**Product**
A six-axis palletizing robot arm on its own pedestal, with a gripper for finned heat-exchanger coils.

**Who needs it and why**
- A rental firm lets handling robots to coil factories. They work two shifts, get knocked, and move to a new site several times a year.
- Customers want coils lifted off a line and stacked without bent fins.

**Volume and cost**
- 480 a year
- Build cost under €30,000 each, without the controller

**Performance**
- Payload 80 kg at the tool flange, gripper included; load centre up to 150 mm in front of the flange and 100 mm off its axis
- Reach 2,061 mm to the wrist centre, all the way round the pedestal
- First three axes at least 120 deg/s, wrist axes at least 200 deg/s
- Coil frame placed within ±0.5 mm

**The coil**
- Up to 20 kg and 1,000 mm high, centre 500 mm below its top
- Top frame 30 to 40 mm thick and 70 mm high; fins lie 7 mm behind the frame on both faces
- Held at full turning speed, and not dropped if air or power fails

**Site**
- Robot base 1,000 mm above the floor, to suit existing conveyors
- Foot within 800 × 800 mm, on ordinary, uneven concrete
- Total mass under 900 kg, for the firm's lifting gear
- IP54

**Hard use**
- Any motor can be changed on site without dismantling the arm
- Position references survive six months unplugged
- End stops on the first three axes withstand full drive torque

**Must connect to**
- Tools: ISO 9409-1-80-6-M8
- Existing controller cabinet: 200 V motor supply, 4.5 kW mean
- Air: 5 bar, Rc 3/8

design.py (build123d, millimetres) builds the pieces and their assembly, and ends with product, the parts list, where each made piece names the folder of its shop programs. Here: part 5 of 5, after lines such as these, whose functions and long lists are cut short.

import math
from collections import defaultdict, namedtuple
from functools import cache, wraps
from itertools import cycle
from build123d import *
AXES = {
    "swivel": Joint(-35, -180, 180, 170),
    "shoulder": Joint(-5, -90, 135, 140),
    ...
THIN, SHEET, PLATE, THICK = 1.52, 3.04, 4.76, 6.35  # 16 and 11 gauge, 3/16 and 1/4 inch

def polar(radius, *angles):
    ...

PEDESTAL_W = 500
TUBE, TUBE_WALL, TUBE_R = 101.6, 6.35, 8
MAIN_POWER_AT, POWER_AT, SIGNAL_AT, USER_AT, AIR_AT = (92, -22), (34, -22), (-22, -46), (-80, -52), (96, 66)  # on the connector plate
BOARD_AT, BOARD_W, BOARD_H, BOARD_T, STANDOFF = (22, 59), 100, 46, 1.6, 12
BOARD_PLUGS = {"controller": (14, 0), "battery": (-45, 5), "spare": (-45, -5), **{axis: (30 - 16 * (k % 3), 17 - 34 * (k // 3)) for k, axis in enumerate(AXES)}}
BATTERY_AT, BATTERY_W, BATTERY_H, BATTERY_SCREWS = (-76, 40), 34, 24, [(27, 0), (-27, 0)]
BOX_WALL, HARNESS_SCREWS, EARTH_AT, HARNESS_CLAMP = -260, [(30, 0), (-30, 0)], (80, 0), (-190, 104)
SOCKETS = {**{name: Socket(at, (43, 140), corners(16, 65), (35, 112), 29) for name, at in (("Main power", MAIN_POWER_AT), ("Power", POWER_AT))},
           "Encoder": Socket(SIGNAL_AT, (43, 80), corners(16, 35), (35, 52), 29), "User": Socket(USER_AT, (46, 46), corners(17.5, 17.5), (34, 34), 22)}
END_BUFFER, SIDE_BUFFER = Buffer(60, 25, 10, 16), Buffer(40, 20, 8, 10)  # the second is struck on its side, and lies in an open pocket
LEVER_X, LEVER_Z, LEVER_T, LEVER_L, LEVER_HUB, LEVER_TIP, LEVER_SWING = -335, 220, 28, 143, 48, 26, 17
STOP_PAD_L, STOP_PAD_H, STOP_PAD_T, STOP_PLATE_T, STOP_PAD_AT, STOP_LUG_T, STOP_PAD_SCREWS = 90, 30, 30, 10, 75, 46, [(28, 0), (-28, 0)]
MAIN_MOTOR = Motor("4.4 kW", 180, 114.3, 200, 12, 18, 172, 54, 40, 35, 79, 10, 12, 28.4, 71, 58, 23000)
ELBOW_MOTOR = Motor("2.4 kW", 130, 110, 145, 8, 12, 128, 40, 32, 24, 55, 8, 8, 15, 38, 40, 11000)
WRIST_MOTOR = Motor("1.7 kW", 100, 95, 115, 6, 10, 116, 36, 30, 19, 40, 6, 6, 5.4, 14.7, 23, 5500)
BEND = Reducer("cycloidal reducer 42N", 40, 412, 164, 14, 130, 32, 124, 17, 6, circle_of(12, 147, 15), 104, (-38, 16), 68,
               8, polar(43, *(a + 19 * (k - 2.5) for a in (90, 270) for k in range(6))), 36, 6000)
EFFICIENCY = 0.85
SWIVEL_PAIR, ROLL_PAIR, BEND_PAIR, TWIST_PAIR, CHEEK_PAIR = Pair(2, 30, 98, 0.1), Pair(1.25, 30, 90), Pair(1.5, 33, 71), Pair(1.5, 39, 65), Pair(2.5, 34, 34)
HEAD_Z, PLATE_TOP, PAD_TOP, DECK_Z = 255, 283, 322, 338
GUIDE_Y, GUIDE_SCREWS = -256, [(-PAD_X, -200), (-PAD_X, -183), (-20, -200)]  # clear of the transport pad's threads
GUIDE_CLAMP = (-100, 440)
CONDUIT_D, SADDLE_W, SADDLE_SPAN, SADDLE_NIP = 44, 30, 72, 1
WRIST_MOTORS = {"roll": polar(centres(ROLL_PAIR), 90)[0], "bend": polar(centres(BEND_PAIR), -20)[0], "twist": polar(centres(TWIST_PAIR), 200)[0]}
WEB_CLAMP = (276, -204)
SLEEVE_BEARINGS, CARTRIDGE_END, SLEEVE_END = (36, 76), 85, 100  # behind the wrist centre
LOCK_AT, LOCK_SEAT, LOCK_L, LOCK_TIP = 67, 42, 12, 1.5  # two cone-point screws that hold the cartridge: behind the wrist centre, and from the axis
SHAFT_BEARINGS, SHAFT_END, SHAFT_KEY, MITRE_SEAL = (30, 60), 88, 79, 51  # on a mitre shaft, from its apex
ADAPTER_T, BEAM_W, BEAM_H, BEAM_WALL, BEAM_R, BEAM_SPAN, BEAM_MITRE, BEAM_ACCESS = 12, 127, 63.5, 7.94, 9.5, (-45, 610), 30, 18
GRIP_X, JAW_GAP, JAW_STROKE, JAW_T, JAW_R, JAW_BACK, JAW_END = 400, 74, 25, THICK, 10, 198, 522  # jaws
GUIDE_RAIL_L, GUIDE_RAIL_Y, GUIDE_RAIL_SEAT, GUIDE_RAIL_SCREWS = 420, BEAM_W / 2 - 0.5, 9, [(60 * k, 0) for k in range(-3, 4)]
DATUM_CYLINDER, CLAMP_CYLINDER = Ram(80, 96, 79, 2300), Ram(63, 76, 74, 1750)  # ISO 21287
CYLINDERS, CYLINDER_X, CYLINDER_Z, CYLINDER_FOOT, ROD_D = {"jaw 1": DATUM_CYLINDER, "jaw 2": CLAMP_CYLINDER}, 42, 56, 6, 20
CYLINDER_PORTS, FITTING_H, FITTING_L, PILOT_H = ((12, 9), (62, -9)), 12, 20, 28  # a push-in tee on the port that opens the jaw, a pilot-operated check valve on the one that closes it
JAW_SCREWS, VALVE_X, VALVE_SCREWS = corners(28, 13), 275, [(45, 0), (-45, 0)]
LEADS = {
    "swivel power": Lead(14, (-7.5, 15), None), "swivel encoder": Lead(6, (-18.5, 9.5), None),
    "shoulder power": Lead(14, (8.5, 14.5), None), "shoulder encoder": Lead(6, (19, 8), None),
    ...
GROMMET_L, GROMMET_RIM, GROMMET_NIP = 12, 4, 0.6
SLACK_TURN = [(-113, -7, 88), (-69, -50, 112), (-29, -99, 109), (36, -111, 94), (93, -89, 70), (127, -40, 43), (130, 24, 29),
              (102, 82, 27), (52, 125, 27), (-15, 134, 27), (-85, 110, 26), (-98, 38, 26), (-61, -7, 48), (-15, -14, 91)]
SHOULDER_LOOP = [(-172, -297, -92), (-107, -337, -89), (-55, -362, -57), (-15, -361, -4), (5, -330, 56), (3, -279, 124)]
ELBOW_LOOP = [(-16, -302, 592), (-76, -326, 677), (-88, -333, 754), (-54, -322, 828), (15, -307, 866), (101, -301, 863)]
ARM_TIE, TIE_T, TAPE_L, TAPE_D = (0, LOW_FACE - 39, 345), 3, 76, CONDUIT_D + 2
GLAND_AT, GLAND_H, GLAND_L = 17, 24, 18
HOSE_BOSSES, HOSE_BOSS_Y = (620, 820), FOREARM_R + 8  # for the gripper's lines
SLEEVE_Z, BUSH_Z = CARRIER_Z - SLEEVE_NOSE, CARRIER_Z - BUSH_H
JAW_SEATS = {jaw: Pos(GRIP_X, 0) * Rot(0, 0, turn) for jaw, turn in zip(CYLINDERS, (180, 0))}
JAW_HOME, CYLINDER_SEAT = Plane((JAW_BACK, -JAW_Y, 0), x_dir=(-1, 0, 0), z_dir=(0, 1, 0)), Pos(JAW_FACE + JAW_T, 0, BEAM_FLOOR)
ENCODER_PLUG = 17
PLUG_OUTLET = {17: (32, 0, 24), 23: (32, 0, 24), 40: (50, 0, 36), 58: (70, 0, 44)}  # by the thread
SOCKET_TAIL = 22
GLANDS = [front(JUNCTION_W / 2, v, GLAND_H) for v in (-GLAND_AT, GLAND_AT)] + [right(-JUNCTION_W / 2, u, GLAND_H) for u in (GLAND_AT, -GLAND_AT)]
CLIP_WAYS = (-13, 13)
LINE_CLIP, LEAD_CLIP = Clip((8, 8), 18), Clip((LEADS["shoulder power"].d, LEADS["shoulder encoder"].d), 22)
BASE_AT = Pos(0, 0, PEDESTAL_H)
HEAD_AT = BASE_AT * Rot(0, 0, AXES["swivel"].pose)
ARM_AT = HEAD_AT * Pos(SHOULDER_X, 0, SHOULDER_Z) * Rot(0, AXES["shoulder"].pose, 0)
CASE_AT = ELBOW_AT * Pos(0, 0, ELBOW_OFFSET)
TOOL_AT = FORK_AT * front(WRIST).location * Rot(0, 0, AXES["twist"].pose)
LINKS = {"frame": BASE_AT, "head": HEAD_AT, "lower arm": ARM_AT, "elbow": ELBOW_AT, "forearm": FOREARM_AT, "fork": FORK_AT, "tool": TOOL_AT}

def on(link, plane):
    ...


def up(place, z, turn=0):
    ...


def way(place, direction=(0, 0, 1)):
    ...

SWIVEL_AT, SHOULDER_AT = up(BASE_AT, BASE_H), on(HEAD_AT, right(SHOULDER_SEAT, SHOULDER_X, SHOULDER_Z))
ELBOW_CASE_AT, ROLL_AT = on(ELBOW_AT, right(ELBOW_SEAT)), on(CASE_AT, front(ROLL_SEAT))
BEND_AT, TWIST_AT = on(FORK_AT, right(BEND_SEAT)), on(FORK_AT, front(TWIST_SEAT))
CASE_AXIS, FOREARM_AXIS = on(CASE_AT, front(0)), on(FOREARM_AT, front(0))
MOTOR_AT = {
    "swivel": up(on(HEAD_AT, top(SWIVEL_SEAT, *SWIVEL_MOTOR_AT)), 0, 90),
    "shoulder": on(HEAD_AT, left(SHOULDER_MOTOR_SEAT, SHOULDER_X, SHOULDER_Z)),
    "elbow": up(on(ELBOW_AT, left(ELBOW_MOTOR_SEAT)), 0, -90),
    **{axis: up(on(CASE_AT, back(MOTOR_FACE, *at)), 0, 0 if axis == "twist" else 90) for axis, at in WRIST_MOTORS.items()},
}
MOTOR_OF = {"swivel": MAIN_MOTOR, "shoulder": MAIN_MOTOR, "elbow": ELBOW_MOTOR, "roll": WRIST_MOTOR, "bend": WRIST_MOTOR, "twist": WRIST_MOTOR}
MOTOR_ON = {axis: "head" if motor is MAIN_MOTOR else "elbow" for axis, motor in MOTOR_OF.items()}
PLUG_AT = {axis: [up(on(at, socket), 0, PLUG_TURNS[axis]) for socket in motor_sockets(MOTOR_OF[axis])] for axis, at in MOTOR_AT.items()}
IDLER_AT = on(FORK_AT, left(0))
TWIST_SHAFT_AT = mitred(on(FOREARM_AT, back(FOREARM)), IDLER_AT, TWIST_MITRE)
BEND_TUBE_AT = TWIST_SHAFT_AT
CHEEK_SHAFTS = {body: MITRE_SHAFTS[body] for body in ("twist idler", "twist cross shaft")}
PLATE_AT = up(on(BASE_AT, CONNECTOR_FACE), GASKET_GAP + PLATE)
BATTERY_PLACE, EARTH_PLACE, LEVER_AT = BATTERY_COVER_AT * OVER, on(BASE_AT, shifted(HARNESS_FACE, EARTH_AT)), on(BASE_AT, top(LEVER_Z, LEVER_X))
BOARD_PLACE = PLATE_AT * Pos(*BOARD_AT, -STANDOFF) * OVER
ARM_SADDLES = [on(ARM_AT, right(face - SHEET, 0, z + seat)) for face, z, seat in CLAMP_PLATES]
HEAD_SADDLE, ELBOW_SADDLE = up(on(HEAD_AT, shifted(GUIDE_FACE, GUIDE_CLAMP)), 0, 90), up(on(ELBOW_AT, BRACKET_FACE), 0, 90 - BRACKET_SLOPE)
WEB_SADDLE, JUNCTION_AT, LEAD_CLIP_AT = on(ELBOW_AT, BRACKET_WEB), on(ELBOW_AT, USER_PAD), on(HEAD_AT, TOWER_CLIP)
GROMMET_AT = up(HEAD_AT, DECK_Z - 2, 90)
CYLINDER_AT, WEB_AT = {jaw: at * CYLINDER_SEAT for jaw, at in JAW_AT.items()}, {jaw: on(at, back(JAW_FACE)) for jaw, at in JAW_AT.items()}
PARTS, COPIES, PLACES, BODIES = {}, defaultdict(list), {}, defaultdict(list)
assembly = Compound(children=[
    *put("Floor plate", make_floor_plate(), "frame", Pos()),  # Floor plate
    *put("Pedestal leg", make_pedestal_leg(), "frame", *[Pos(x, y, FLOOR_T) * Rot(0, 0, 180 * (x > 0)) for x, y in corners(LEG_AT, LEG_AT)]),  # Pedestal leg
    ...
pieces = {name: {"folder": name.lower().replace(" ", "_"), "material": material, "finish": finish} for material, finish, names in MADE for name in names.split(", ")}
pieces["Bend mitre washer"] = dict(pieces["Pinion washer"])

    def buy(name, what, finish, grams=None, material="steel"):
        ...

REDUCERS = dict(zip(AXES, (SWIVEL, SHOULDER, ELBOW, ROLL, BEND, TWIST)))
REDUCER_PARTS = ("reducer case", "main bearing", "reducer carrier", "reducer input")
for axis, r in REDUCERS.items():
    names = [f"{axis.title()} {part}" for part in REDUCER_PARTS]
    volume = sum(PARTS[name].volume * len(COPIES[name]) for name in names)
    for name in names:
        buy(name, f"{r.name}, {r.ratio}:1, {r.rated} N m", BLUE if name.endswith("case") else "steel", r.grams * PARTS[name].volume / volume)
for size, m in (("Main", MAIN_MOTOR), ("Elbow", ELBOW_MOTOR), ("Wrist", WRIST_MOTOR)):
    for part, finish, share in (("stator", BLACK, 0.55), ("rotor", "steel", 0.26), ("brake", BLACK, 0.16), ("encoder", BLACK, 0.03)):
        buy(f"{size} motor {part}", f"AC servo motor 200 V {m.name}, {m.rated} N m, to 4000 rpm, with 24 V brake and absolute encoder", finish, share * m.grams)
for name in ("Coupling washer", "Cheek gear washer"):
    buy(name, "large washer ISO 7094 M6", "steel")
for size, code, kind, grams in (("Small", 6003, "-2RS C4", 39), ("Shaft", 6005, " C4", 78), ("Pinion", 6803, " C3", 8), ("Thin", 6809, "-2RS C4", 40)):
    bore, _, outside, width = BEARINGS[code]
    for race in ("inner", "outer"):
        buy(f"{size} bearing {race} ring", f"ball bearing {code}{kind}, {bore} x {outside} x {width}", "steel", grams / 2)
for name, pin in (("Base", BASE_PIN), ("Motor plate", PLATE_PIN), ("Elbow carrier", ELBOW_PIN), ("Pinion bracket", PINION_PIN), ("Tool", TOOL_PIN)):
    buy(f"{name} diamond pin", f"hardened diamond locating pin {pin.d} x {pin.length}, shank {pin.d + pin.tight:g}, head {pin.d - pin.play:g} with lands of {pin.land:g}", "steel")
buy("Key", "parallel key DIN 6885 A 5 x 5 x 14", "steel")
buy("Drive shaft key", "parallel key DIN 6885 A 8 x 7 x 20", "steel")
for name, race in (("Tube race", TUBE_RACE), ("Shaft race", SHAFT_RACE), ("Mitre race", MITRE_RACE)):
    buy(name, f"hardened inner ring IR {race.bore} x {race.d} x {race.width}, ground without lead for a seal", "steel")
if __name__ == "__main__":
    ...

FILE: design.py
    for name, size in (("Sleeve", "45 x 50 x 0.5"), ("Cartridge", "DIN 988 52 x 65 x 0.5"), ("Mitre shaft", "DIN 988 17 x 24 x 0.5"),
                       ("Bend mitre", "19 x 30 x 0.5 with keyway"), ("Twist mitre", "12 x 20 x 0.5 with keyway")):
        buy(f"{name} shim", f"shim ring {size}", "steel")
    for name in ("Sleeve snap ring", "Bend gear snap ring"):
        buy(name, "circlip without lugs SW 45, for a groove of 43.5 x 1.6", "blackened steel", material="spring steel")
        pieces[name]["flexible"] = True
    buy("Sleeve lock screw", f"socket set screw with cone point ISO 4027 M6 x {LOCK_L}", "blackened steel")
    buy("Sleeve seal", "shaft seal DIN 3760 60 x 75 x 8", "black rubber", 25, "rubber NBR")
    buy("Nose seal", "shaft seal DIN 3760 120 x 140 x 12", "black rubber", 80, "rubber NBR")
    buy("Tube seal", "shaft seal 43 x 55 x 7", "black rubber", 13, "rubber NBR")
    buy("Shaft seal", "shaft seal DIN 3760 30 x 42 x 7", "black rubber", 10, "rubber NBR")
    buy("Mitre seal", "shaft seal DIN 3760 20 x 30 x 7", "black rubber", 6, "rubber NBR")
    buy("Cartridge seal", "shaft seal 45 x 55 x 7", "black rubber", 12, "rubber NBR")
    buy("Knuckle seal", "shaft seal 45 x 62 x 7", "black rubber", 18, "rubber NBR")
    buy("Foam pad", "self-adhesive foam pad 30 x 30 x 3", "black rubber", material="foam")
    buy("Beam plug", "soft ribbed plug for 5 x 2-1/2 inch tube", "grey plastic", material="TPE")
    buy("Earth lug", "ring terminal M6 for 6 mm2", "copper", material="copper")
    buy("Main power plug", "angle plug M58, 6 poles, 150 A, keyed", "black plastic", 750, "zinc")
    buy("Elbow power plug", "angle plug M40, 6 poles, 70 A, keyed", "black plastic", 380, "zinc")
    buy("End cap", "rubber-coated sealing cap 65 x 8", "black rubber", 36, "rubber NBR")  # the caps and the shaft seals have a steel cup under 0.7 of rubber
    buy("Shaft cap", "rubber-coated sealing cap 40 x 7", "black rubber", 15, "rubber NBR")
    buy("Grease plug", "screw plug DIN 908 M10 x 1 with sealing ring", "zinc steel")
    for name, size, grams in (("Buffer", END_BUFFER, 150), ("Side buffer", SIDE_BUFFER, 55)):
        buy(name, f"polyurethane buffer {size.d} x {size.height}, 92 Shore A, with M{size.stud} stud", "black rubber", grams, "TPU")
    for name, finish, grams, material in (("Stop pad", "black rubber", 97, "TPU"), ("Stop plate", "zinc steel", 205, "steel")):
        buy(name, f"polyurethane block buffer {STOP_PAD_L} x {STOP_PAD_H} x {STOP_PAD_T}, 92 Shore A, on a steel plate with two M8", finish, grams, material)
    buy("Main power socket", "heavy-duty panel connector size 24B, modular, 500 V, 6 poles of 100 A and earth", "grey paint", 520, "aluminium")
    buy("Power socket", "heavy-duty panel connector size 24B, modular, 500 V, 4 poles of 70 A, 9 of 40 A, 12 of 10 A and earth", "grey paint", 480, "aluminium")
    buy("Encoder socket", "heavy-duty panel connector size 6B, 24 poles", "grey paint", 180, "aluminium")
    buy("User socket", "circular panel connector size 24, 24 poles", "aluminium", 80, "aluminium")
    buy("Air union", "bulkhead union Rc 3/8 to 10 mm hose, M20 x 1.5", "brass", 70, "brass")
    buy("Union nut", "lock nut M20 x 1.5", "brass", 15, "brass")
    buy("Battery pack", "primary lithium battery pack 3.6 V 5 Ah with fuse and protection diode", "black plastic", 55, "ABS")
    buy("Junction box", "junction box IP65 76 x 76 x 50 for 24 V, with two strips of 12 terminals at 3.5, two M16 glands and two bulkhead air unions", "black plastic", 300, "PA6")
    buy("Power plug", "angle plug M23, 6 poles, 30 A, keyed", "black plastic", 90, "zinc")
    buy("Encoder plug", "angle plug M17, 9 poles, keyed", "zinc steel", 45, "zinc")
    buy("Line clip", "twin hose clamp 2 x 8", "black plastic", 12, "PP")
    buy("Lead clip", "twin cable clamp 6 + 14", "black plastic", 14, "PP")
    CYLINDER_NAMES = dict(zip(CYLINDERS, ("Datum cylinder", "Cylinder")))
    for jaw, size in CYLINDERS.items():
        for part, share in (("body", 0.65), ("slide", 0.35)):
            buy(f"{CYLINDER_NAMES[jaw]} {part}", f"compact air cylinder {size.bore} x {JAW_STROKE} with feet, floating rod flange, push-in tee, pilot-operated check valve with hand vent on the closing port, and two reed switches", "aluminium", share * size.grams, "aluminium")
    for name, grams in (("Guide rail", 930), ("Guide block", 300)):
        buy(name, f"linear guide size 20, rail {GUIDE_RAIL_L} long with four ball blocks of 27 kN", "steel", grams)
    buy("Valve block", "valve block, two 5/2 double-solenoid valves 24 V 1 W, with inlet check valve, silencers and sensor inputs", "aluminium", 420, "aluminium")
    for name, part in PARTS.items():
        if part.label:
            pieces[name] = {"bought": part.label, **({"finish": "blackened steel"} if part.label.startswith("ISO4") else {})}
        threads = [{"male": cut.kind == "stud", "d": cut.d, "pitch": cut.more["pitch"], "from": cut.plane.from_local_coords(p), "to": cut.plane.from_local_coords((*p, -cut.depth))}
                   for cut in part.cuts if cut.kind in ("tapped", "stud") for p in cut.points]
        if threads:
            pieces[name]["threads"] = threads

    # ------------------------------------------------------------ joints, gearing and drives
    def hinge(name, fixed, moving, place, sense=1):
        joint = {"name": name, "type": "hinge", "on": fixed, "moves": moving, "at": place.position, "axis": way(place) * sense}
        return {**joint, "range": [AXES[name].low - AXES[name].pose, AXES[name].high - AXES[name].pose]} if name in AXES else joint

    joints = [
        hinge("swivel", "frame", "head", SWIVEL_AT),
        hinge("shoulder", "head", "lower arm", SHOULDER_AT, -1),
        hinge("elbow", "lower arm", "elbow", ELBOW_CASE_AT),
        hinge("roll", "elbow", "forearm", ROLL_AT),
        hinge("bend", "forearm", "fork", BEND_AT, -1),
        hinge("twist", "fork", "tool", TWIST_AT),
        *[{"name": body, "type": "slide", "on": "tool", "moves": body, "at": up(CYLINDER_AT[body], CYLINDER_Z).position, "axis": way(at), "range": [0, JAW_STROKE]} for body, at in WEB_AT.items()],
        *[hinge(f"{axis} rotor", MOTOR_ON[axis], f"{axis} rotor", at, -1 if axis in ("elbow", *WRIST_MOTORS) else 1) for axis, at in MOTOR_AT.items()],
        hinge("swivel input", "head", "swivel input", SWIVEL_AT),
        {**hinge("stop lever", "frame", "stop lever", LEVER_AT), "range": [-LEVER_SWING, LEVER_SWING]},
        hinge("roll input", "elbow", "roll input", ROLL_AT),
        hinge("bend input", "fork", "bend input", BEND_AT),
        hinge("bend tube", "forearm", "bend tube", up(BEND_TUBE_AT, SLEEVE_BEARINGS[0]), -1),
        hinge("twist input", "fork", "twist input", TWIST_AT),
        *[hinge(body, "fork", body, up(at, SHAFT_BEARINGS[1])) for body, at in CHEEK_SHAFTS.items()],
        hinge("twist shaft", "forearm", "twist shaft", up(TWIST_SHAFT_AT, SHAFT_BEARINGS[0]), -1),
    ]

    def geared(follows, drive, ratio, follower, driver):
        return {"follows": follows, "drive": drive, "ratio": ratio, "between": [follower, driver]}

    def reduced(axis, follows):
        return {**geared(follows, axis, REDUCERS[axis].ratio, f"{axis.title()} reducer input-1", f"{axis.title()} reducer carrier-1"), "unit": True}

    PAIRS = {"swivel": SWIVEL_PAIR, "roll": ROLL_PAIR, "bend": BEND_PAIR, "twist": TWIST_PAIR}
    FIRST_STAGE = {axis: PAIRS[axis].wheel / PAIRS[axis].pinion if axis in PAIRS else 1 for axis in AXES}
    # The wrist is a differential. In truth the bend rotor turns by -71/33 x (bend tube + roll), the twist shaft by twist idler + bend,
    # and the twist rotor by -65/39 x (twist shaft + roll). A couple names one drive, so only the first term of each stands here
    couples = [
        reduced("swivel", "swivel input"),
        geared("swivel rotor", "swivel input", -FIRST_STAGE["swivel"], "Swivel pinion-1", "Centre gear-1"),
        reduced("shoulder", "shoulder rotor"),
        reduced("elbow", "elbow rotor"),
        reduced("roll", "roll input"),
        geared("roll rotor", "roll input", -FIRST_STAGE["roll"], "Roll pinion-1", "Roll gear-1"),
        {**reduced("bend", "bend input"), "ratio": BEND.ratio + 1},  # against the case, which turns with the fork
        geared("bend tube", "bend input", BEND.ratio / (BEND.ratio + 1), "Mitre sleeve-1", "Bend mitre gear-1"),
        geared("bend rotor", "bend tube", -FIRST_STAGE["bend"], "Bend pinion-1", "Bend gear-1"),
        reduced("twist", "twist input"),
        geared("twist cross shaft", "twist input", -1, "Mitre shaft-3", "Twist mitre gear-1"),
        geared("twist idler", "twist cross shaft", -1, "Cheek gear-1", "Cheek gear-2"),
        geared("twist shaft", "twist idler", 1, "Mitre shaft-1", "Mitre shaft-2"),
        geared("twist rotor", "twist shaft", -FIRST_STAGE["twist"], "Twist pinion-1", "Twist gear-1"),
    ]

    def motor_copy(axis, part):
        size = {MAIN_MOTOR: "Main", ELBOW_MOTOR: "Elbow", WRIST_MOTOR: "Wrist"}[MOTOR_OF[axis]]
        return f"{size} motor {part}-{[a for a in AXES if MOTOR_OF[a] is MOTOR_OF[axis]].index(axis) + 1}"

    def drive(axis):
        """What the motor gives through its gearing, or what the reducer bears if that is less."""
        motor, reducer = MOTOR_OF[axis], REDUCERS[axis]
        gain = FIRST_STAGE[axis] * reducer.ratio * EFFICIENCY
        return {"joint": axis, "by": [motor_copy(axis, "stator"), motor_copy(axis, "rotor")], "rated": int(min(motor.rated * gain, reducer.rated)),
                "peak": int(min(motor.peak * gain, 2.5 * reducer.rated)), "speed": AXES[axis].speed, "brake": True,
                **({"with": {"bend": "roll", "twist": "bend"}[axis]} if axis in ("bend", "twist") else {})}  # the twist motor turns with the roll too

    # At 5 bar. The 20 kg coil prises the outer jaw open at 4.5 g, and pushes the datum jaw off its stop at 3.3 g.
    # With a friction of 0.6 it starts to swing between the pads at 3.1 g, and to slide down onto the lips at 9 g. The swivel's full speed gives 1.4 to 2.4 g.
    GRIP_FORCE = {jaw: round(0.5 * math.pi * size.bore**2 / 4) for jaw, size in CYLINDERS.items()}
    CYLINDER_PARTS = {jaw: [f"{name} body-1", f"{name} slide-1"] for jaw, name in CYLINDER_NAMES.items()}
    drives = [drive(axis) for axis in AXES] + [{"joint": jaw, "by": CYLINDER_PARTS[jaw], "rated": force, "peak": force, "speed": 200} for jaw, force in GRIP_FORCE.items()]

    # Screws that turn with a shaft or hold a bearing have thread locker. The others are of class 12.9 and are held by their preload. Those that carry the forearm and wrist
    # on aluminium lie on washers of 300 HV, and are drawn to 10 kN (M6), 18 kN (M8) and 36 kN (M10): 130 MPa on A356 and 165 on 6061 at most.
    # The end screws of the swivel pinion and the twist mitre gear are drawn to 40 and 9 kN; those of the coupling and the cheek gears only retain, and are drawn to 2.
    LOCKED = {
        **{f"{axis.title()} {'pinion' if axis in PAIRS else 'input'} screw": [motor_copy(axis, "rotor")] for axis in AXES},
        "Centre gear screw": ["Swivel reducer input-1"], "Roll gear screw": ["Roll reducer input-1"], "Bend mitre screw": ["Bend reducer input-1"],
        "Twist mitre screw": ["Twist reducer input-1"], "Cheek gear screw": ["Mitre shaft-2", "Mitre shaft-3"],
        "Twist gear set screw": ["Twist gear-1"], "Shaft screw": ["Drive shaft-1"], "Retainer screw": ["Motor plate-1"], "Coupling screw": ["Mitre shaft-1"], "Sleeve lock screw": ["Forearm-1"],
    }
    # Screwed faces that close a grease room and have no O-ring or gasket (carriers, motor plate, nose, bend cover, bearing housings, the cartridge's shim)
    # take a film of liquid gasket, which isn't drawn or listed
    # The pedestal is MAG welded, upside down, with its finished top clamped to a flat table. The top is welded along the frame's outside only, 35 from the nearest thread,
    # and stays flat within the 0.5 that the base needs. Each leg takes a bevel weld through its two outer walls, which is dressed flush.
    joins = [
        *[[leg, plate, "weld"] for leg in COPIES["Pedestal leg"] for plate in ("Floor plate-1", "Pedestal top-1")],
        *[[rail, f"Pedestal leg-{(k + end) % 4 + 1}", "weld"] for k, rail in enumerate(COPIES["Pedestal rail"]) for end in (2, 3)],
        *[["Pedestal panel-1", f"Pedestal leg-{k}", "weld"] for k in (3, 4)],
        *[[rail, "Pedestal top-1", "weld"] for rail in COPIES["Pedestal rail"][4:]],  # one stitch in the middle of each
        *[[copy, host, "press"] for name, host in (("Base dowel", "Pedestal top-1"), ("Standoff", "Connector plate-1"), ("Motor plate dowel", "Elbow housing-1"), ("Tool dowel", "Tool flange-1"),
                                                    ("Cable sleeve", "Head-1"), ("Sleeve seal", "Swivel reducer carrier-1"), ("Nose seal", "Roll nose-1"), ("End cap", "Forearm-1"),
                                                    ("Tube seal", "Roll spindle-1"), ("Shaft seal", "Bend gear-1"), ("Knuckle seal", "Forearm-1"), ("Beam plug", "Gripper beam-1"),
                                                    ("Tube race", "Drive tube-1"), ("Shaft race", "Drive shaft-1"), ("Drive shaft key", "Drive shaft-1"), ("Shaft bearing inner ring", "Drive shaft-1"),
                                                    ("Shaft bearing outer ring", "Motor plate-1"), ("Pinion journal", "Roll pinion-1"), ("Pinion bearing inner ring", "Pinion journal-1"),
                                                    ("Pinion bracket dowel", "Elbow housing-1"), ("Forearm dowel", "Roll spindle-1"), ("Elbow carrier diamond pin", "Elbow reducer carrier-1"),
                                                    ("Bend carrier dowel", "Bend reducer carrier-1"), ("Lever pin", "Base-1"), ("Sleeve grommet", "Cable sleeve-1"),
                                                    ("Twist gear", "Drive shaft-1"), ("Mitre race", "Mitre shaft-1"), ("Mitre seal", "Mitre sleeve-1"), ("Tool diamond pin", "Tool flange-1"),
                                                    ("Shaft cap", "Motor plate-1"), ("Base diamond pin", "Pedestal top-1"), ("Motor plate diamond pin", "Elbow housing-1"),
                                                    ("Pinion bracket diamond pin", "Elbow housing-1"), ("Cartridge seal", "Sleeve cartridge-1"))
          for copy in COPIES[name]],
        *[[copy, host, "press"] for name, hosts in (
            ("Key", COPIES["Mitre shaft"]),  # a transition fit, N9 on h9, and shut in by the hub
            ("Cheek gear", COPIES["Mitre shaft"][1:]),
            ("Small bearing inner ring", sorted(2 * COPIES["Mitre shaft"])),
            ("Small bearing outer ring", ["Mitre sleeve-1", "Mitre sleeve-1", *sorted(2 * COPIES["Bearing housing"])]),
            ("Thin bearing inner ring", ["Mitre sleeve-1", "Mitre sleeve-1", "Bend gear-1", "Bearing housing-1"]),
            ("Thin bearing outer ring", ["Sleeve cartridge-1", "Sleeve cartridge-1", "Roll gear-1", "Forearm-1"])) for copy, host in zip(COPIES[name], hosts)],
        *[[copy, host, "glue"] for name, hosts in LOCKED.items() for copy, host in zip(COPIES[name], cycle(hosts))],
        ["Drive tube-1", "Bend gear-1", "glue"],  # retaining compound in the spline
        ["Foam pad-1", "Battery pack-1", "glue"],
        *[[pad, plate, "glue"] for pad, plate in zip(COPIES["Stop pad"], COPIES["Stop plate"])],  # bonded by their maker
        *[[f"{pad}-{k}", f"Jaw-{k}", "glue"] for pad in ("Jaw pad", "Steady pad") for k in (1, 2)],
    ]

    # ------------------------------------------------------------ order of assembly
    def fit(names, travel, place=None):
        """One step: the copies come along the z of their own place, or of the place given; from -z if travel is negative."""
        copies = [copy for name in ([names] if isinstance(names, str) else names) for copy in COPIES.get(name, [name])]
        return {"put": copies, "from": way(place or PLACES[copies[0]]) * math.copysign(1, travel), "travel": abs(travel)}

    def singly(name, travel):
        return [fit(copy, travel) for copy in COPIES[name]]

    def group(name, first, *later):
        return {"group": name, "steps": [{"put": fit(first, 1, Pos())["put"]}, *later]}

    def bearing(size, k, travel):
        return fit([f"{size} bearing inner ring-{k}", f"{size} bearing outer ring-{k}"], travel)

    def reducer_steps(axis, travel, *fittings):
        name = axis.title()
        unit = [f"{name} {part}" for part in REDUCER_PARTS if axis in PAIRS or part != "reducer input"]
        return [group(f"{axis} reducer", unit, fit(f"{name} O-ring", -130), *fittings), fit(f"@{axis} reducer", travel, PLACES[f"{name} reducer case-1"])]

    def motor_steps(axis, washer=None, *fittings):
        name, k = motor_copy(axis, "screw").split("-")
        own = axis.title()
        gear = [fit(f"{own} pinion", 120), fit(washer, 30), fit(f"{own} pinion screw", 90), *fittings] if washer else [fit(f"{own} reducer input", 120), fit(f"{own} input screw", 90)]
        return [group(f"{axis} motor", [motor_copy(axis, part) for part in ("stator", "rotor", "brake", "encoder")], fit(motor_copy(axis, "O-ring"), -100), *gear),
                fit(f"@{axis} motor", 320, MOTOR_AT[axis]), fit(COPIES[name][4 * int(k) - 4:4 * int(k)], 320)]

    def mitre_shaft_steps(k, spacer):
        return [bearing("Small", 2 * k - 1, -40), fit(spacer, 80), bearing("Small", 2 * k, 60), fit(f"Mitre shaft shim-{k}", -40), fit(f"Mitre shaft-{k}", -110)]

    def cheek_steps(k):
        gear = [fit(f"Key-{k + 1}", 40), fit(f"Cheek gear-{k}", 40), fit(f"Cheek gear washer-{k}", 20), fit(f"Cheek gear screw-{k}", 30)]
        return [group(f"cross shaft {k}", f"Bearing housing-{k}", *mitre_shaft_steps(k + 1, f"Bearing spacer-{k}"), *gear), fit(f"@cross shaft {k}", 110, IDLER_AT)]

    order = [
        {"put": ["Floor plate-1"]}, fit("Pedestal leg", 100), fit("Pedestal panel", -30),
        *[fit(rail, 130, PLACES[rail] * Rot(0, -90, 0)) for rail in COPIES["Pedestal rail"]], fit("Pedestal top", 60),
        fit(["Base dowel", "Base diamond pin"], 40), fit("Base", 60), fit("Base bolt", 250), fit("Stop lever", 40), fit("Lever pin", 70),
        *[fit([f"Stop plate-{k}", f"Stop pad-{k}"], 50, BASE_AT) for k in (1, 2)], *singly("Stop screw", 70),
        *reducer_steps("swivel", 120, fit("Centre gear", 40), fit("Centre gear screw", 50)), fit("Swivel case screw", 150),
        group("head", "Head", fit("Cable sleeve", -130), fit("Swivel dog", 110), fit("Swivel dog screw", 130),
              *singly("Buffer", 60), fit("Head guide", 60), fit("Head guide screw", 200)),
        fit("@head", 220, HEAD_AT), fit("Swivel carrier screw", 400), fit("Sleeve seal", -400), fit("Harness bush", -400), fit("Bush washer", 400), fit("Bush screw", 400),
        {"put": ["Pedestal hatch-1"], "path": [(0, 0, -TUBE - 8), (PEDESTAL_W, 0, 0)]}, fit("Hatch screw", 200),
        *motor_steps("swivel", "Swivel pinion washer"),
        *reducer_steps("shoulder", 280), fit("Shoulder case screw", 200), *motor_steps("shoulder"),
        group("lower arm", "Lower arm", fit("Core cover", 30), fit("Core cover screw", 30), fit("Side buffer", 40)), fit("@lower arm", 200, SHOULDER_AT), fit("Shoulder carrier screw", 140),
        group("elbow", "Elbow housing", *reducer_steps("elbow", 160, fit("Elbow carrier diamond pin", 30)), fit("Elbow case screw", 90), *motor_steps("elbow"),
              *reducer_steps("roll", 120), fit("Roll nose", 80), fit("Roll case washer", 80), fit("Roll case screw", 120), fit("Nose seal", -30), fit(["Motor plate dowel", "Motor plate diamond pin"], 30),
              fit(["Pinion bracket dowel", "Pinion bracket diamond pin"], 110), fit("Pinion bracket", 110), fit("Pinion bracket screw", 110)),
        fit("@elbow", -150, ELBOW_CASE_AT), fit("Elbow carrier screw", 180),
        group("spindle", "Roll spindle", fit("Tube seal", 40), fit("Forearm dowel", 30)), fit("@spindle", 80, FOREARM_AXIS),
        fit("Roll carrier washer", 120), fit("Roll carrier screw", 200), fit("Forearm", 40, FOREARM_AXIS), *singly("Forearm washer", 170), *singly("Forearm screw", 170),
        group("mitre sleeve", "Mitre sleeve", fit("Mitre seal", 50), *mitre_shaft_steps(1, "Mitre race"), {"put": ["Key-1"], "path": [way(PLACES["Key-1"]) * 4, way(TWIST_SHAFT_AT) * 50]},
              fit("Coupling", 60), fit("Coupling washer", 50), fit("Coupling screw", 60),
              # The sleeve's own shim is picked to fill the gap to the snap ring; the cartridge's shim sets the mesh.
              # The first bearing is warmed, so that it doesn't score the seal's track, and a foil takes the lip over the snap ring's groove.
              bearing("Thin", 1, 100), group("cartridge", "Sleeve cartridge", fit("Cartridge seal", 30)), fit("@cartridge", 100, BEND_TUBE_AT),
              bearing("Thin", 2, 60), fit("Sleeve shim", 60), fit("Sleeve snap ring", 60)),
        fit("Cartridge shim", 200, FOREARM_AXIS), fit("@mitre sleeve", 200, FOREARM_AXIS), *singly("Sleeve lock screw", 30), fit("End cap", 40), bearing("Thin", 4, 30), fit("Knuckle seal", -30),
        # Tube and shaft take their bearings on the bench. They slide in from behind, one after the other, and are turned until the splines meet:
        # the tube by its gear, the shaft by its end screw. The splines pass the seals' lips without touching.
        group("bend tube", "Drive tube", fit("Tube race", -150),
              group("bend gear", "Bend gear", fit("Shaft seal", 30), fit("Tube retainer", -40), group("roll gear", "Roll gear", bearing("Thin", 3, -30)),
                    fit("@roll gear", 40, CASE_AXIS), fit("Bend gear snap ring", 40)), fit("@bend gear", -60, CASE_AXIS)),
        fit("@bend tube", -1100, CASE_AXIS), fit("Roll gear screw", 110),
        group("twist shaft", "Drive shaft", fit("Shaft race", -70), fit("Drive shaft key", 20), fit("Twist gear", -60), fit("Twist gear set screw", 60),
              group("motor plate", "Motor plate", bearing("Shaft", 1, 30), fit("Shaft retainer", 20), fit("Retainer screw", 30)),
              fit("@motor plate", -40, CASE_AXIS), fit("Shaft washer", 30), fit("Shaft screw", 40)),
        fit("@twist shaft", -1100, CASE_AXIS), fit("Motor plate screw", 260), fit("Shaft cap", 260),
        *motor_steps("roll", "Pinion journal", bearing("Pinion", 1, 30)), *motor_steps("bend", "Pinion washer-1"), *motor_steps("twist", "Pinion washer-2"),
        fit("Wrist fork", 200, TWIST_AT),
        *reducer_steps("bend", 100, fit("Bend carrier dowel", -30), fit("Bend mitre shim", -30), fit("Bend mitre gear", -40), fit("Bend mitre washer", 30), fit("Bend mitre screw", 30)),
        fit("Bend carrier screw", 90), fit("Bend cover", 40), fit("Bend case washer", 30), fit("Bend case screw", 60),
        *cheek_steps(1), *cheek_steps(2), fit("Housing screw", 50),
        fit("Cheek gasket", 20), fit("Cheek cover", 30), fit("Cheek cover screw", 40),
        *reducer_steps("twist", 80, fit("Twist mitre shim", -30), fit("Twist mitre gear", -40), fit("Twist mitre washer", 30), fit("Twist mitre screw", 30)),
        fit("Twist case screw", 50), fit("Tool flange", 30), fit("Flange screw", 40), *singly("Grease plug", 60),
        fit("Clamp plate", 30), fit("Clamp plate screw", 30),
        group("elbow bracket", "Elbow bracket", fit("Saddle-4", 60), fit(COPIES["Guide saddle screw"][2:4], 60), fit("Saddle-5", 60), fit(COPIES["Guide saddle screw"][4:6], 60)),
        fit("@elbow bracket", 60, ELBOW_CASE_AT), fit("Elbow bracket screw", 40),
        *[fit(f"Saddle-{k}", 40) for k in (1, 2, 3)], fit("Arm saddle screw", 60), fit(COPIES["Guide saddle screw"][:2], 60),
        # The leads are drawn through the grommet and down the sleeve before their contacts go into the base's sockets.
        {"put": ["Sleeve grommet-1"], "path": [way(HEAD_AT, move) for move in ((0, 0, GROMMET_L + 5), (0, -60, 0), (-260, 0, 0))]},
        fit("Lead clip", 30), fit("Lead clip screw", 50), fit("Junction box", 60), fit("User box screw", 80), *singly("Main power plug", 30),
        fit("Cable hood", 40), fit("Hood screw", 70), fit("Elbow power plug", 30), *singly("Power plug", 30), *singly("Encoder plug", 30), fit("Line clip", 30), fit("Line clip screw", 40),
        group("harness clamp", "Harness bracket", fit("Saddle-6", 40), fit(COPIES["Guide saddle screw"][6:], 60)), fit("@harness clamp", 260, PLATE_AT),
        fit("Harness bracket screw", 160), fit("Earth lug", 160), fit("Earth screw", 160), fit("Connector gasket", 30),
        group("connector plate", "Connector plate", fit("Standoff", -30), fit("Backup board", 30), fit("Board screw", 20),
              fit([f"{name} socket" for name in SOCKETS], 50), fit("Socket screw", 50), fit("Air union", 40), fit("Union nut", 40)),
        fit("@connector plate", 80, PLATE_AT), fit("Connector plate screw", 50),
        group("battery", "Battery cover", fit("Battery pack", 30), fit("Foam pad", 30), fit("Battery strap", 40), fit("Strap screw", 40)),
        fit("Battery gasket", 20), fit("@battery", 60, PLATE_AT), fit("Battery cover screw", 40),
        fit(["Tool dowel", "Tool diamond pin"], 30), fit("Tool adapter", 40), fit("Gripper beam", 40), fit("Tool washer", 110), fit("Tool screw", 110), fit("Beam plug", 30),
        *singly("Guide rail", 30), fit(COPIES["Guide rail screw"][:7], 30), fit(COPIES["Guide rail screw"][7:], 30),
        *[fit(block, GUIDE_RAIL_L + 10, PLACES["Beam plug-1"]) for block in COPIES["Guide block"]],
        *[step for k, jaw in enumerate(CYLINDERS, 1) for step in (
            group(jaw, CYLINDER_PARTS[jaw], fit(f"Jaw-{k}", JAW_BACK, WEB_AT[jaw]), fit(COPIES["Jaw screw"][4 * k - 4:4 * k], 40),
                  fit([f"Jaw pad-{k}", f"Steady pad-{k}"], 20), fit(f"Jaw lip-{k}", 20), fit(COPIES["Lip screw"][2 * k - 2:2 * k], 40)),
            fit(f"@{jaw}", 180, TOOL_AT))],
        *singly("Block washer", 20), *singly("Block screw", 30), fit("Cylinder screw", JAW_END), fit("Valve block", 30), fit("Valve screw", 50),
    ]

    # ------------------------------------------------------------ cables
    # The controller stands in a cabinet of its own. Its two-channel stop circuit drops the amplifiers' contactors and the brakes' 24 V.
    # Rails, all from that cabinet but the last:
    #   motor power  200 V, three phases and earth from one fused amplifier a motor. Rated and 3 s peak current, cores, poles in the base, and motor plug:
    #                swivel, shoulder   33 and 84 A, 6 mm2,   100 A in the main power socket, 150 A
    #                elbow              18 and 45 A, 2.5 mm2, 70 A in the power socket,       70 A
    #                roll, bend, twist  10 and 28 A, 1.5 mm2, 40 A in the power socket,       30 A
    #   earth        from the main power socket to the earth screw in the base, and from both power sockets to their motors' frames
    #   brakes       24 V, 1 A each, one output a brake; two cores in each motor's power lead; the power socket's 10 A poles
    #   encoders     5 V, 0.9 A, and one serial pair each; encoder socket, then the backup board, which has a header for each
    #   user lines   24 V, 2 A, 24 cores, for the two valves and the four reed switches; user socket, then the junction box on the elbow
    #   backup       3.6 V, under 1 mA, from the battery pack through the backup board to the six encoders
    # Every lead is torsion cable, and runs unbroken from the base to its plug. All rise through the bush, the cable sleeve and its grommet; four branch off to the swivel and shoulder motors,
    # and the conduit takes the rest up the lower arm. The tape that binds them under the base's saddle and the ties on the open leads aren't drawn
    X, Y, Z = Vector(1, 0, 0), Vector(0, 1, 0), Vector(0, 0, 1)

    def via(body, point, heading, place=None):
        place = place or LINKS[body]
        return [body, (place * Pos(*point)).position, way(place, Vector(heading).normalized())]

    def cable(d, finish, *through):
        return {"d": d, "finish": finish, "through": list(through)}

    def clamped(body, saddle, sense):
        return via(body, (0, 0, (CONDUIT_D - SADDLE_NIP) / 2), Y * sense, saddle)

    def case(point, heading):
        return via("elbow", point, heading, CASE_AT)

    def coiled(start, y, turns, phase):
        """A springy coil beside the forearm; each turn pays out 150."""
        return [via("forearm", (start + 10 * k, y + 24 * u, 24 * v), (10, -38 * v, 38 * u)) for k in range(round(4 * turns) + 1) for u, v in polar(1, phase + 90 * k)]

    def bundled(stations, lay, across):
        """A lead's way beside the middle of a bundle that doesn't twist."""
        through = []
        for (_, _, before), (body, at, heading) in zip(stations[:1] + stations, stations):
            across -= (before + heading) * across.dot(heading) / (1 + before.dot(heading))
            through.append([body, at + across * lay[0] + heading.cross(across) * lay[1], heading])
        return through

    def strung(start, points, end, place):
        """The free points of a lead between two stations. Each moves with the nearer of the two."""
        at = [start[1], *[(place * Pos(p)).position for p in points], end[1]]
        return [[(end if k >= len(points) // 2 else start)[0], b, ((b - a).normalized() + (c - b).normalized()).normalized()] for k, (a, b, c) in enumerate(zip(at, at[1:], at[2:]))]

    def tie(station, beside):
        """A cable tie, which binds the user's lead to the conduit."""
        (body, at, heading), user = station, LEADS["user"].d
        apart, place = (beside[1] - at).length, Plane(at, beside[1] - at, heading).location
        wrap = math.degrees(math.acos((CONDUIT_D - user) / 2 / apart))
        loop = [(0, CONDUIT_D, 180 + k * (180 - wrap) / 2) for k in range(-2, 3)] + [(apart, user, k * wrap) for k in range(-1, 2)]
        return cable(TIE_T, "black plastic", *[via(body, (centre + x, y, 0), (-y, x, 0), place) for centre, d, angle in loop + loop[:1] for x, y in polar((d + TIE_T) / 2, angle)])

    def on_gripper(d, finish, start, points, end):
        start, end = via("tool", *start), via("tool", *end)
        return cable(d, finish, start, *strung(start, points, end, TOOL_AT), end)

    def on_cylinder(jaw, x, proud, z):
        """A fitting's mouth or a switch on the side of a jaw's cylinder, and the way into it from behind."""
        seat = JAW_SEATS[jaw] * CYLINDER_SEAT
        return (seat * Pos(CYLINDER_X + x, CYLINDERS[jaw].width / 2 + proud, CYLINDER_Z + z)).position, way(seat, -X)

    def tail(at, rise=0):
        return via("frame", (at[0], at[1] + rise, -SOCKET_TAIL), -Z, PLATE_AT)

    def header(name, sense, pole=0):
        return via("frame", (*BOARD_PLUGS[name], BOARD_T + 4), Z * sense, BOARD_PLACE * Pos(0, pole))

    def gland(k, sense):
        return via("elbow", (0, 0, GLAND_L), Z * sense, on(JUNCTION_AT, GLANDS[k]))

    SHEATH, HOSE = "black rubber", "#b8283c plastic"
    CONDUIT_Y = GUIDE_Y - THICK - CONDUIT_D / 2
    IN_BASE = [via("frame", (HARNESS_CLAMP[0] + x, 0, HARNESS_CLAMP[1] - (CONDUIT_D - SADDLE_NIP) / 2), X) for x in (-SADDLE_W / 2, SADDLE_W / 2)]
    IN_SLEEVE = via("frame", (0, 0, SLEEVE_Z), Z)
    TO_SLEEVE = [IN_BASE[1], *strung(IN_BASE[1], SLACK_TURN, IN_SLEEVE, BASE_AT), IN_SLEEVE]
    ON_HEAD = [via("head", (0, 0, DECK_Z), Z), via("head", (-22, -70, 404), (-1, -2, 0)), via("head", (-112, -152, 356), (-3, -2, -1)), via("head", (-190, -196, 330), (-6, -4, -1)),
               via("head", (-245, -258, 378), (0, -2, 3))]
    TAPED = [[clamped("lower arm", saddle * Pos(0, end * TAPE_L / 2), 1) for end in (-1, 1)] for saddle in ARM_SADDLES]
    ON_GUIDE = [via("head", (-170, CONDUIT_Y, GUIDE_CLAMP[1]), X), clamped("head", HEAD_SADDLE * Pos(0, -SADDLE_W / 2), -1)]
    ON_BRACKET = [clamped("elbow", saddle * Pos(0, past), -1) for saddle, before in ((ELBOW_SADDLE, SADDLE_W / 2), (WEB_SADDLE, 0)) for past in (before, -24)]
    CONDUIT = [*ON_GUIDE, *strung(ON_GUIDE[1], SHOULDER_LOOP, TAPED[0][0], ARM_AT), *TAPED[0], *strung(TAPED[0][1], [ARM_TIE], TAPED[1][0], ARM_AT),
               *TAPED[1], *strung(TAPED[1][1], ELBOW_LOOP, ON_BRACKET[0], ARM_AT), *ON_BRACKET]
    USER_BESIDE = bundled(ON_HEAD + CONDUIT, LEADS["user"].conduit, way(HEAD_AT, Y))[len(ON_HEAD):]
    OVER_NOSE = [case((WEB_CLAMP[0], -160, -43), Y), case((WEB_CLAMP[0], -108, 10), Z), case((WEB_CLAMP[0], 0, 113), Y)]
    ENDS = {
        **{f"{axis} {kind}": via(MOTOR_ON[axis], PLUG_OUTLET[thread], -X, at) for axis in AXES
           for kind, thread, at in zip(("power", "encoder"), (MOTOR_OF[axis].plug, ENCODER_PLUG), PLUG_AT[axis])},
        "user": gland(0, -1), "air": gland(1, -1),
    }

    BRANCHES = {  # each lead's start, its free points in the base, and those after it has left the bundle
        "swivel power": (tail(MAIN_POWER_AT, -30), [], [(-78, -20, 424), (-172, 98, 438)]),
        "swivel encoder": (header("swivel", 1), [(-254, -36, 98)], [(-40, -20, 374), (-126, 34, 504)]),
        "shoulder power": (tail(MAIN_POWER_AT, 14), [], [(-52, -16, 450), (-156, 38, 438), (-152, 210, 368)]),
        "shoulder encoder": (header("shoulder", 1), [(-284, -12, 106)], [(-40, 18, 430), (-118, 40, 438), (-130, 228, 380)]),
        "elbow power": (tail(POWER_AT, 4), [], [(264, 137, 30), (164, 198, -47)]),
        "elbow encoder": (header("elbow", 1), [(-289, 15, 95)], [(260, 155, 32), (170, 194, -91)]),
        "roll power": (tail(POWER_AT, -42), [], [(259, 89, 68), (108, 127, 96)]),
        "roll encoder": (header("roll", 1), [(-297, -32, 99)], [(241, 83, 88), (152, 104, 128), (-4, 98, 69)]),
        "bend power": (tail(POWER_AT, -12), [], [(270, 134, 72), (166, 150, 72)]),
        "bend encoder": (header("bend", 1), [(-312, -4, 130)], [(229, 123, 68), (110, 144, 44), (22, 136, -31)]),
        "twist power": (tail(POWER_AT, -27), [], [(206, -126, 72), (106, -138, 84)]),
        "twist encoder": (header("twist", 1), [(-286, 16, 113)], [(202, -132, 52), (84, -119, 85), (-29, -61, 56)]),
        "user": (tail(USER_AT), [(-252, 2, 46)], [(159, -297, -100), (223, -254, -83), (277, -170, -78), (311, -84, 28), (309, -16, 119), (280, 97, 99)]),
        "air": (tail(AIR_AT), [(-274, -55, 97)], [(304, 65, 94)]),
    }

    CLIPPED = {f"shoulder {kind}": [via("head", (x, v, LEAD_CLIP.height / 2), X, LEAD_CLIP_AT) for x in (-10, 10)] for kind, v in zip(("power", "encoder"), CLIP_WAYS)}
    LEAVES_EARLY = {"user": -len(ON_BRACKET + OVER_NOSE), "twist power": -1, "twist encoder": -1}
    HOSE_WAYS = {
        "jaw 1": [(372, -3, -18), (396, 32, -85), (460, 58, -130), (530, 60, -88), (528, 36, -25), (460, -16, -1), (350, -55, 1), (242, -78, -10), (160, -84, 60), (172, -79, 112)],
        "jaw 2": [(372, 28, -18), (392, 62, -86), (460, 85, -140), (550, 86, -96), (616, 66, 0), (631, 60, 70), (612, 57, 114)],
    }

    def lead(name):
        (d, sleeve, conduit), (start, in_base, free), last = LEADS[name], BRANCHES[name], [*CLIPPED.get(name, []), ENDS[name]]
        run = [*bundled(IN_BASE, [0.88 * v for v in sleeve], Y), *bundled(TO_SLEEVE, sleeve, Y)[1:], *[via("head", (*sleeve, z), Z, GROMMET_AT) for z in (-GROMMET_L, GROMMET_RIM)]]
        if conduit:
            run += bundled(ON_HEAD + CONDUIT + OVER_NOSE, conduit, way(HEAD_AT, Y))[1:LEAVES_EARLY.get(name)]
        return cable(d, HOSE if name == "air" else SHEATH, start, *strung(start, in_base, run[0], BASE_AT), *run, *strung(run[-1], free, last[0], CASE_AT if conduit else HEAD_AT), *last)

    cables = [
        *[lead(name) for name in LEADS],
        cable(CONDUIT_D, "#74746e plastic", *CONDUIT),  # corrugated, with a bore of 38; a wear part, as the shoulder's loop closes from a radius of three diameters to one and a half at the rear limit
        # tape round the conduit, which swells out on both sides of the arm's saddles
        *[cable(TAPE_D, SHEATH, *[via("lower arm", (0, side * y / 2, TAPE_D / 2), Y * side, saddle) for y in (SADDLE_W, TAPE_L)]) for saddle in ARM_SADDLES for side in (-1, 1)],
        *[tie(CONDUIT[k], USER_BESIDE[k]) for k in (3, 5, 7, 10, 14, 16, 18)],
        cable(10, SHEATH, tail(SIGNAL_AT), via("frame", (7, 6, -82), (58, 105, 0), PLATE_AT), header("controller", -1)),
        *[cable(1.6, finish, via("frame", (0, 22 + pole, BATTERY_H), Z, BATTERY_PLACE), via("frame", (-54, 36 - pole, -90), (3, 2, 0), PLATE_AT), header("battery", -1, pole))
          for pole, finish in ((-1, HOSE), (1, SHEATH))],
        cable(5, "#7fae2a plastic", tail(MAIN_POWER_AT, 34), via("frame", (0, -43, 26), -Z, EARTH_PLACE), via("frame", (0, -21, 3.2), Y, EARTH_PLACE)),
        # air and signal to the gripper, along the forearm's left side, with one coil for the roll and one for the bend and twist
        *[cable(8, SHEATH, gland(k, 1), case((236, 185, 84 + v / 2), X), *coiled(320 + 10 * side, 116, 5, 90),
                *[via("forearm", (x + end, HOSE_BOSS_Y + LINE_CLIP.height / 2, v), X) for x in HOSE_BOSSES for end in (-10, 10)], *coiled(920 + 10 * side, 146, 3.75, -45),
                via("forearm", (1130, 150 + v / 2, -62), (4, -1, -1)), via("tool", (VALVE_X - 54, v, ADAPTER_T - 7), X))
          for k, side, v in zip((2, 3), (-1, 1), CLIP_WAYS)],
        # the reed switches of each cylinder; like the hoses, their leads pass the beam beyond the ends of the rails
        on_gripper(4, SHEATH, ((VALVE_X - 54, -24, 5), -X), [(184, -46, -2), (174, -72, 30), (188, -60, 88)], on_cylinder("jaw 1", DATUM_CYLINDER.length, -3, -26)),
        on_gripper(4, SHEATH, ((VALVE_X + 54, 24, 5), X), [(440, 30, 8), (599, 24, -3), (629, 26, 39), (612, 33, 91)], on_cylinder("jaw 2", CLAMP_CYLINDER.length, -3, -26)),
        # two hoses to each cylinder: the outer one's arch over the beam's end, the datum's close the loop and run back along the beam
        *[on_gripper(8, HOSE, ((VALVE_X + 54, side * (15 - apart), 5), X), [(u, v - side * apart, w) for u, v, w in HOSE_WAYS[jaw]], on_cylinder(jaw, x + FITTING_L, FITTING_H, z))
          for jaw, side in zip(CYLINDERS, (-1, 1)) for apart, (x, z) in zip((0, 10), CYLINDER_PORTS)],
    ]

    product = {
        "name": "Six-axis handling robot, 80 kg, on a pedestal",
        "yearly": 480,
        "pieces": pieces,
        "bodies": dict(BODIES),
        "joins": joins,
        "joints": joints,
        "stops": [*[{"joint": jaw, "at": at, "between": parts[::-1]} for jaw, parts in CYLINDER_PARTS.items() for at in (0, JAW_STROKE)],
                  *[{"joint": "stop lever", "at": at, "between": ["Stop lever-1", pad]} for at, pad in zip((LEVER_SWING, -LEVER_SWING), COPIES["Stop pad"])]],
        "followers": [{"joint": "stop lever", "between": ["Stop lever-1", "Swivel dog-1"], "pushed": True}],
        "couples": couples,
        "drives": drives,
        "tools": [{"on": "Tool flange-1", "at": TOOL_AT.position, "payload_kg": 80}],
        "carries": [{"on": ["Tool flange-1"], "newtons": 800}],
        "cables": cables,
        "order": order,
        "show": [
            {"move": {"shoulder": 30, "elbow": 5, "bend": -25}, "seconds": 1},
            {"move": {"jaw 1": JAW_STROKE, "jaw 2": 15}, "seconds": 0.4},
            {"move": {"shoulder": 0, "elbow": 24, "bend": 24}, "seconds": 1},
            {"move": {"swivel": 100, "roll": 40, "twist": 90}, "seconds": 1.3},
            {"move": {"shoulder": 40, "elbow": 20, "roll": 0, "bend": -20}, "seconds": 1},
            {"move": {"jaw 1": 0, "jaw 2": 0}, "seconds": 0.4},
            {"move": {axis: 0 for axis in AXES}, "seconds": 1.4},
        ],
        "stands": False,
        "mounted": ["Floor plate-1"],
        "spec": {"grams": 794000, "volts": 200, "watts": 4500, "ip": 54, "mates": [["Tool flange-1", "PCD 80"]],
                 "flows": [{"of": "air", "bar": 5, "in": (PLATE_AT * Pos(*AIR_AT, 9)).position, "out": (PLATE_AT * Pos(*AIR_AT, 3 - SOCKET_TAIL)).position, "bore": 6.5}]},
    }
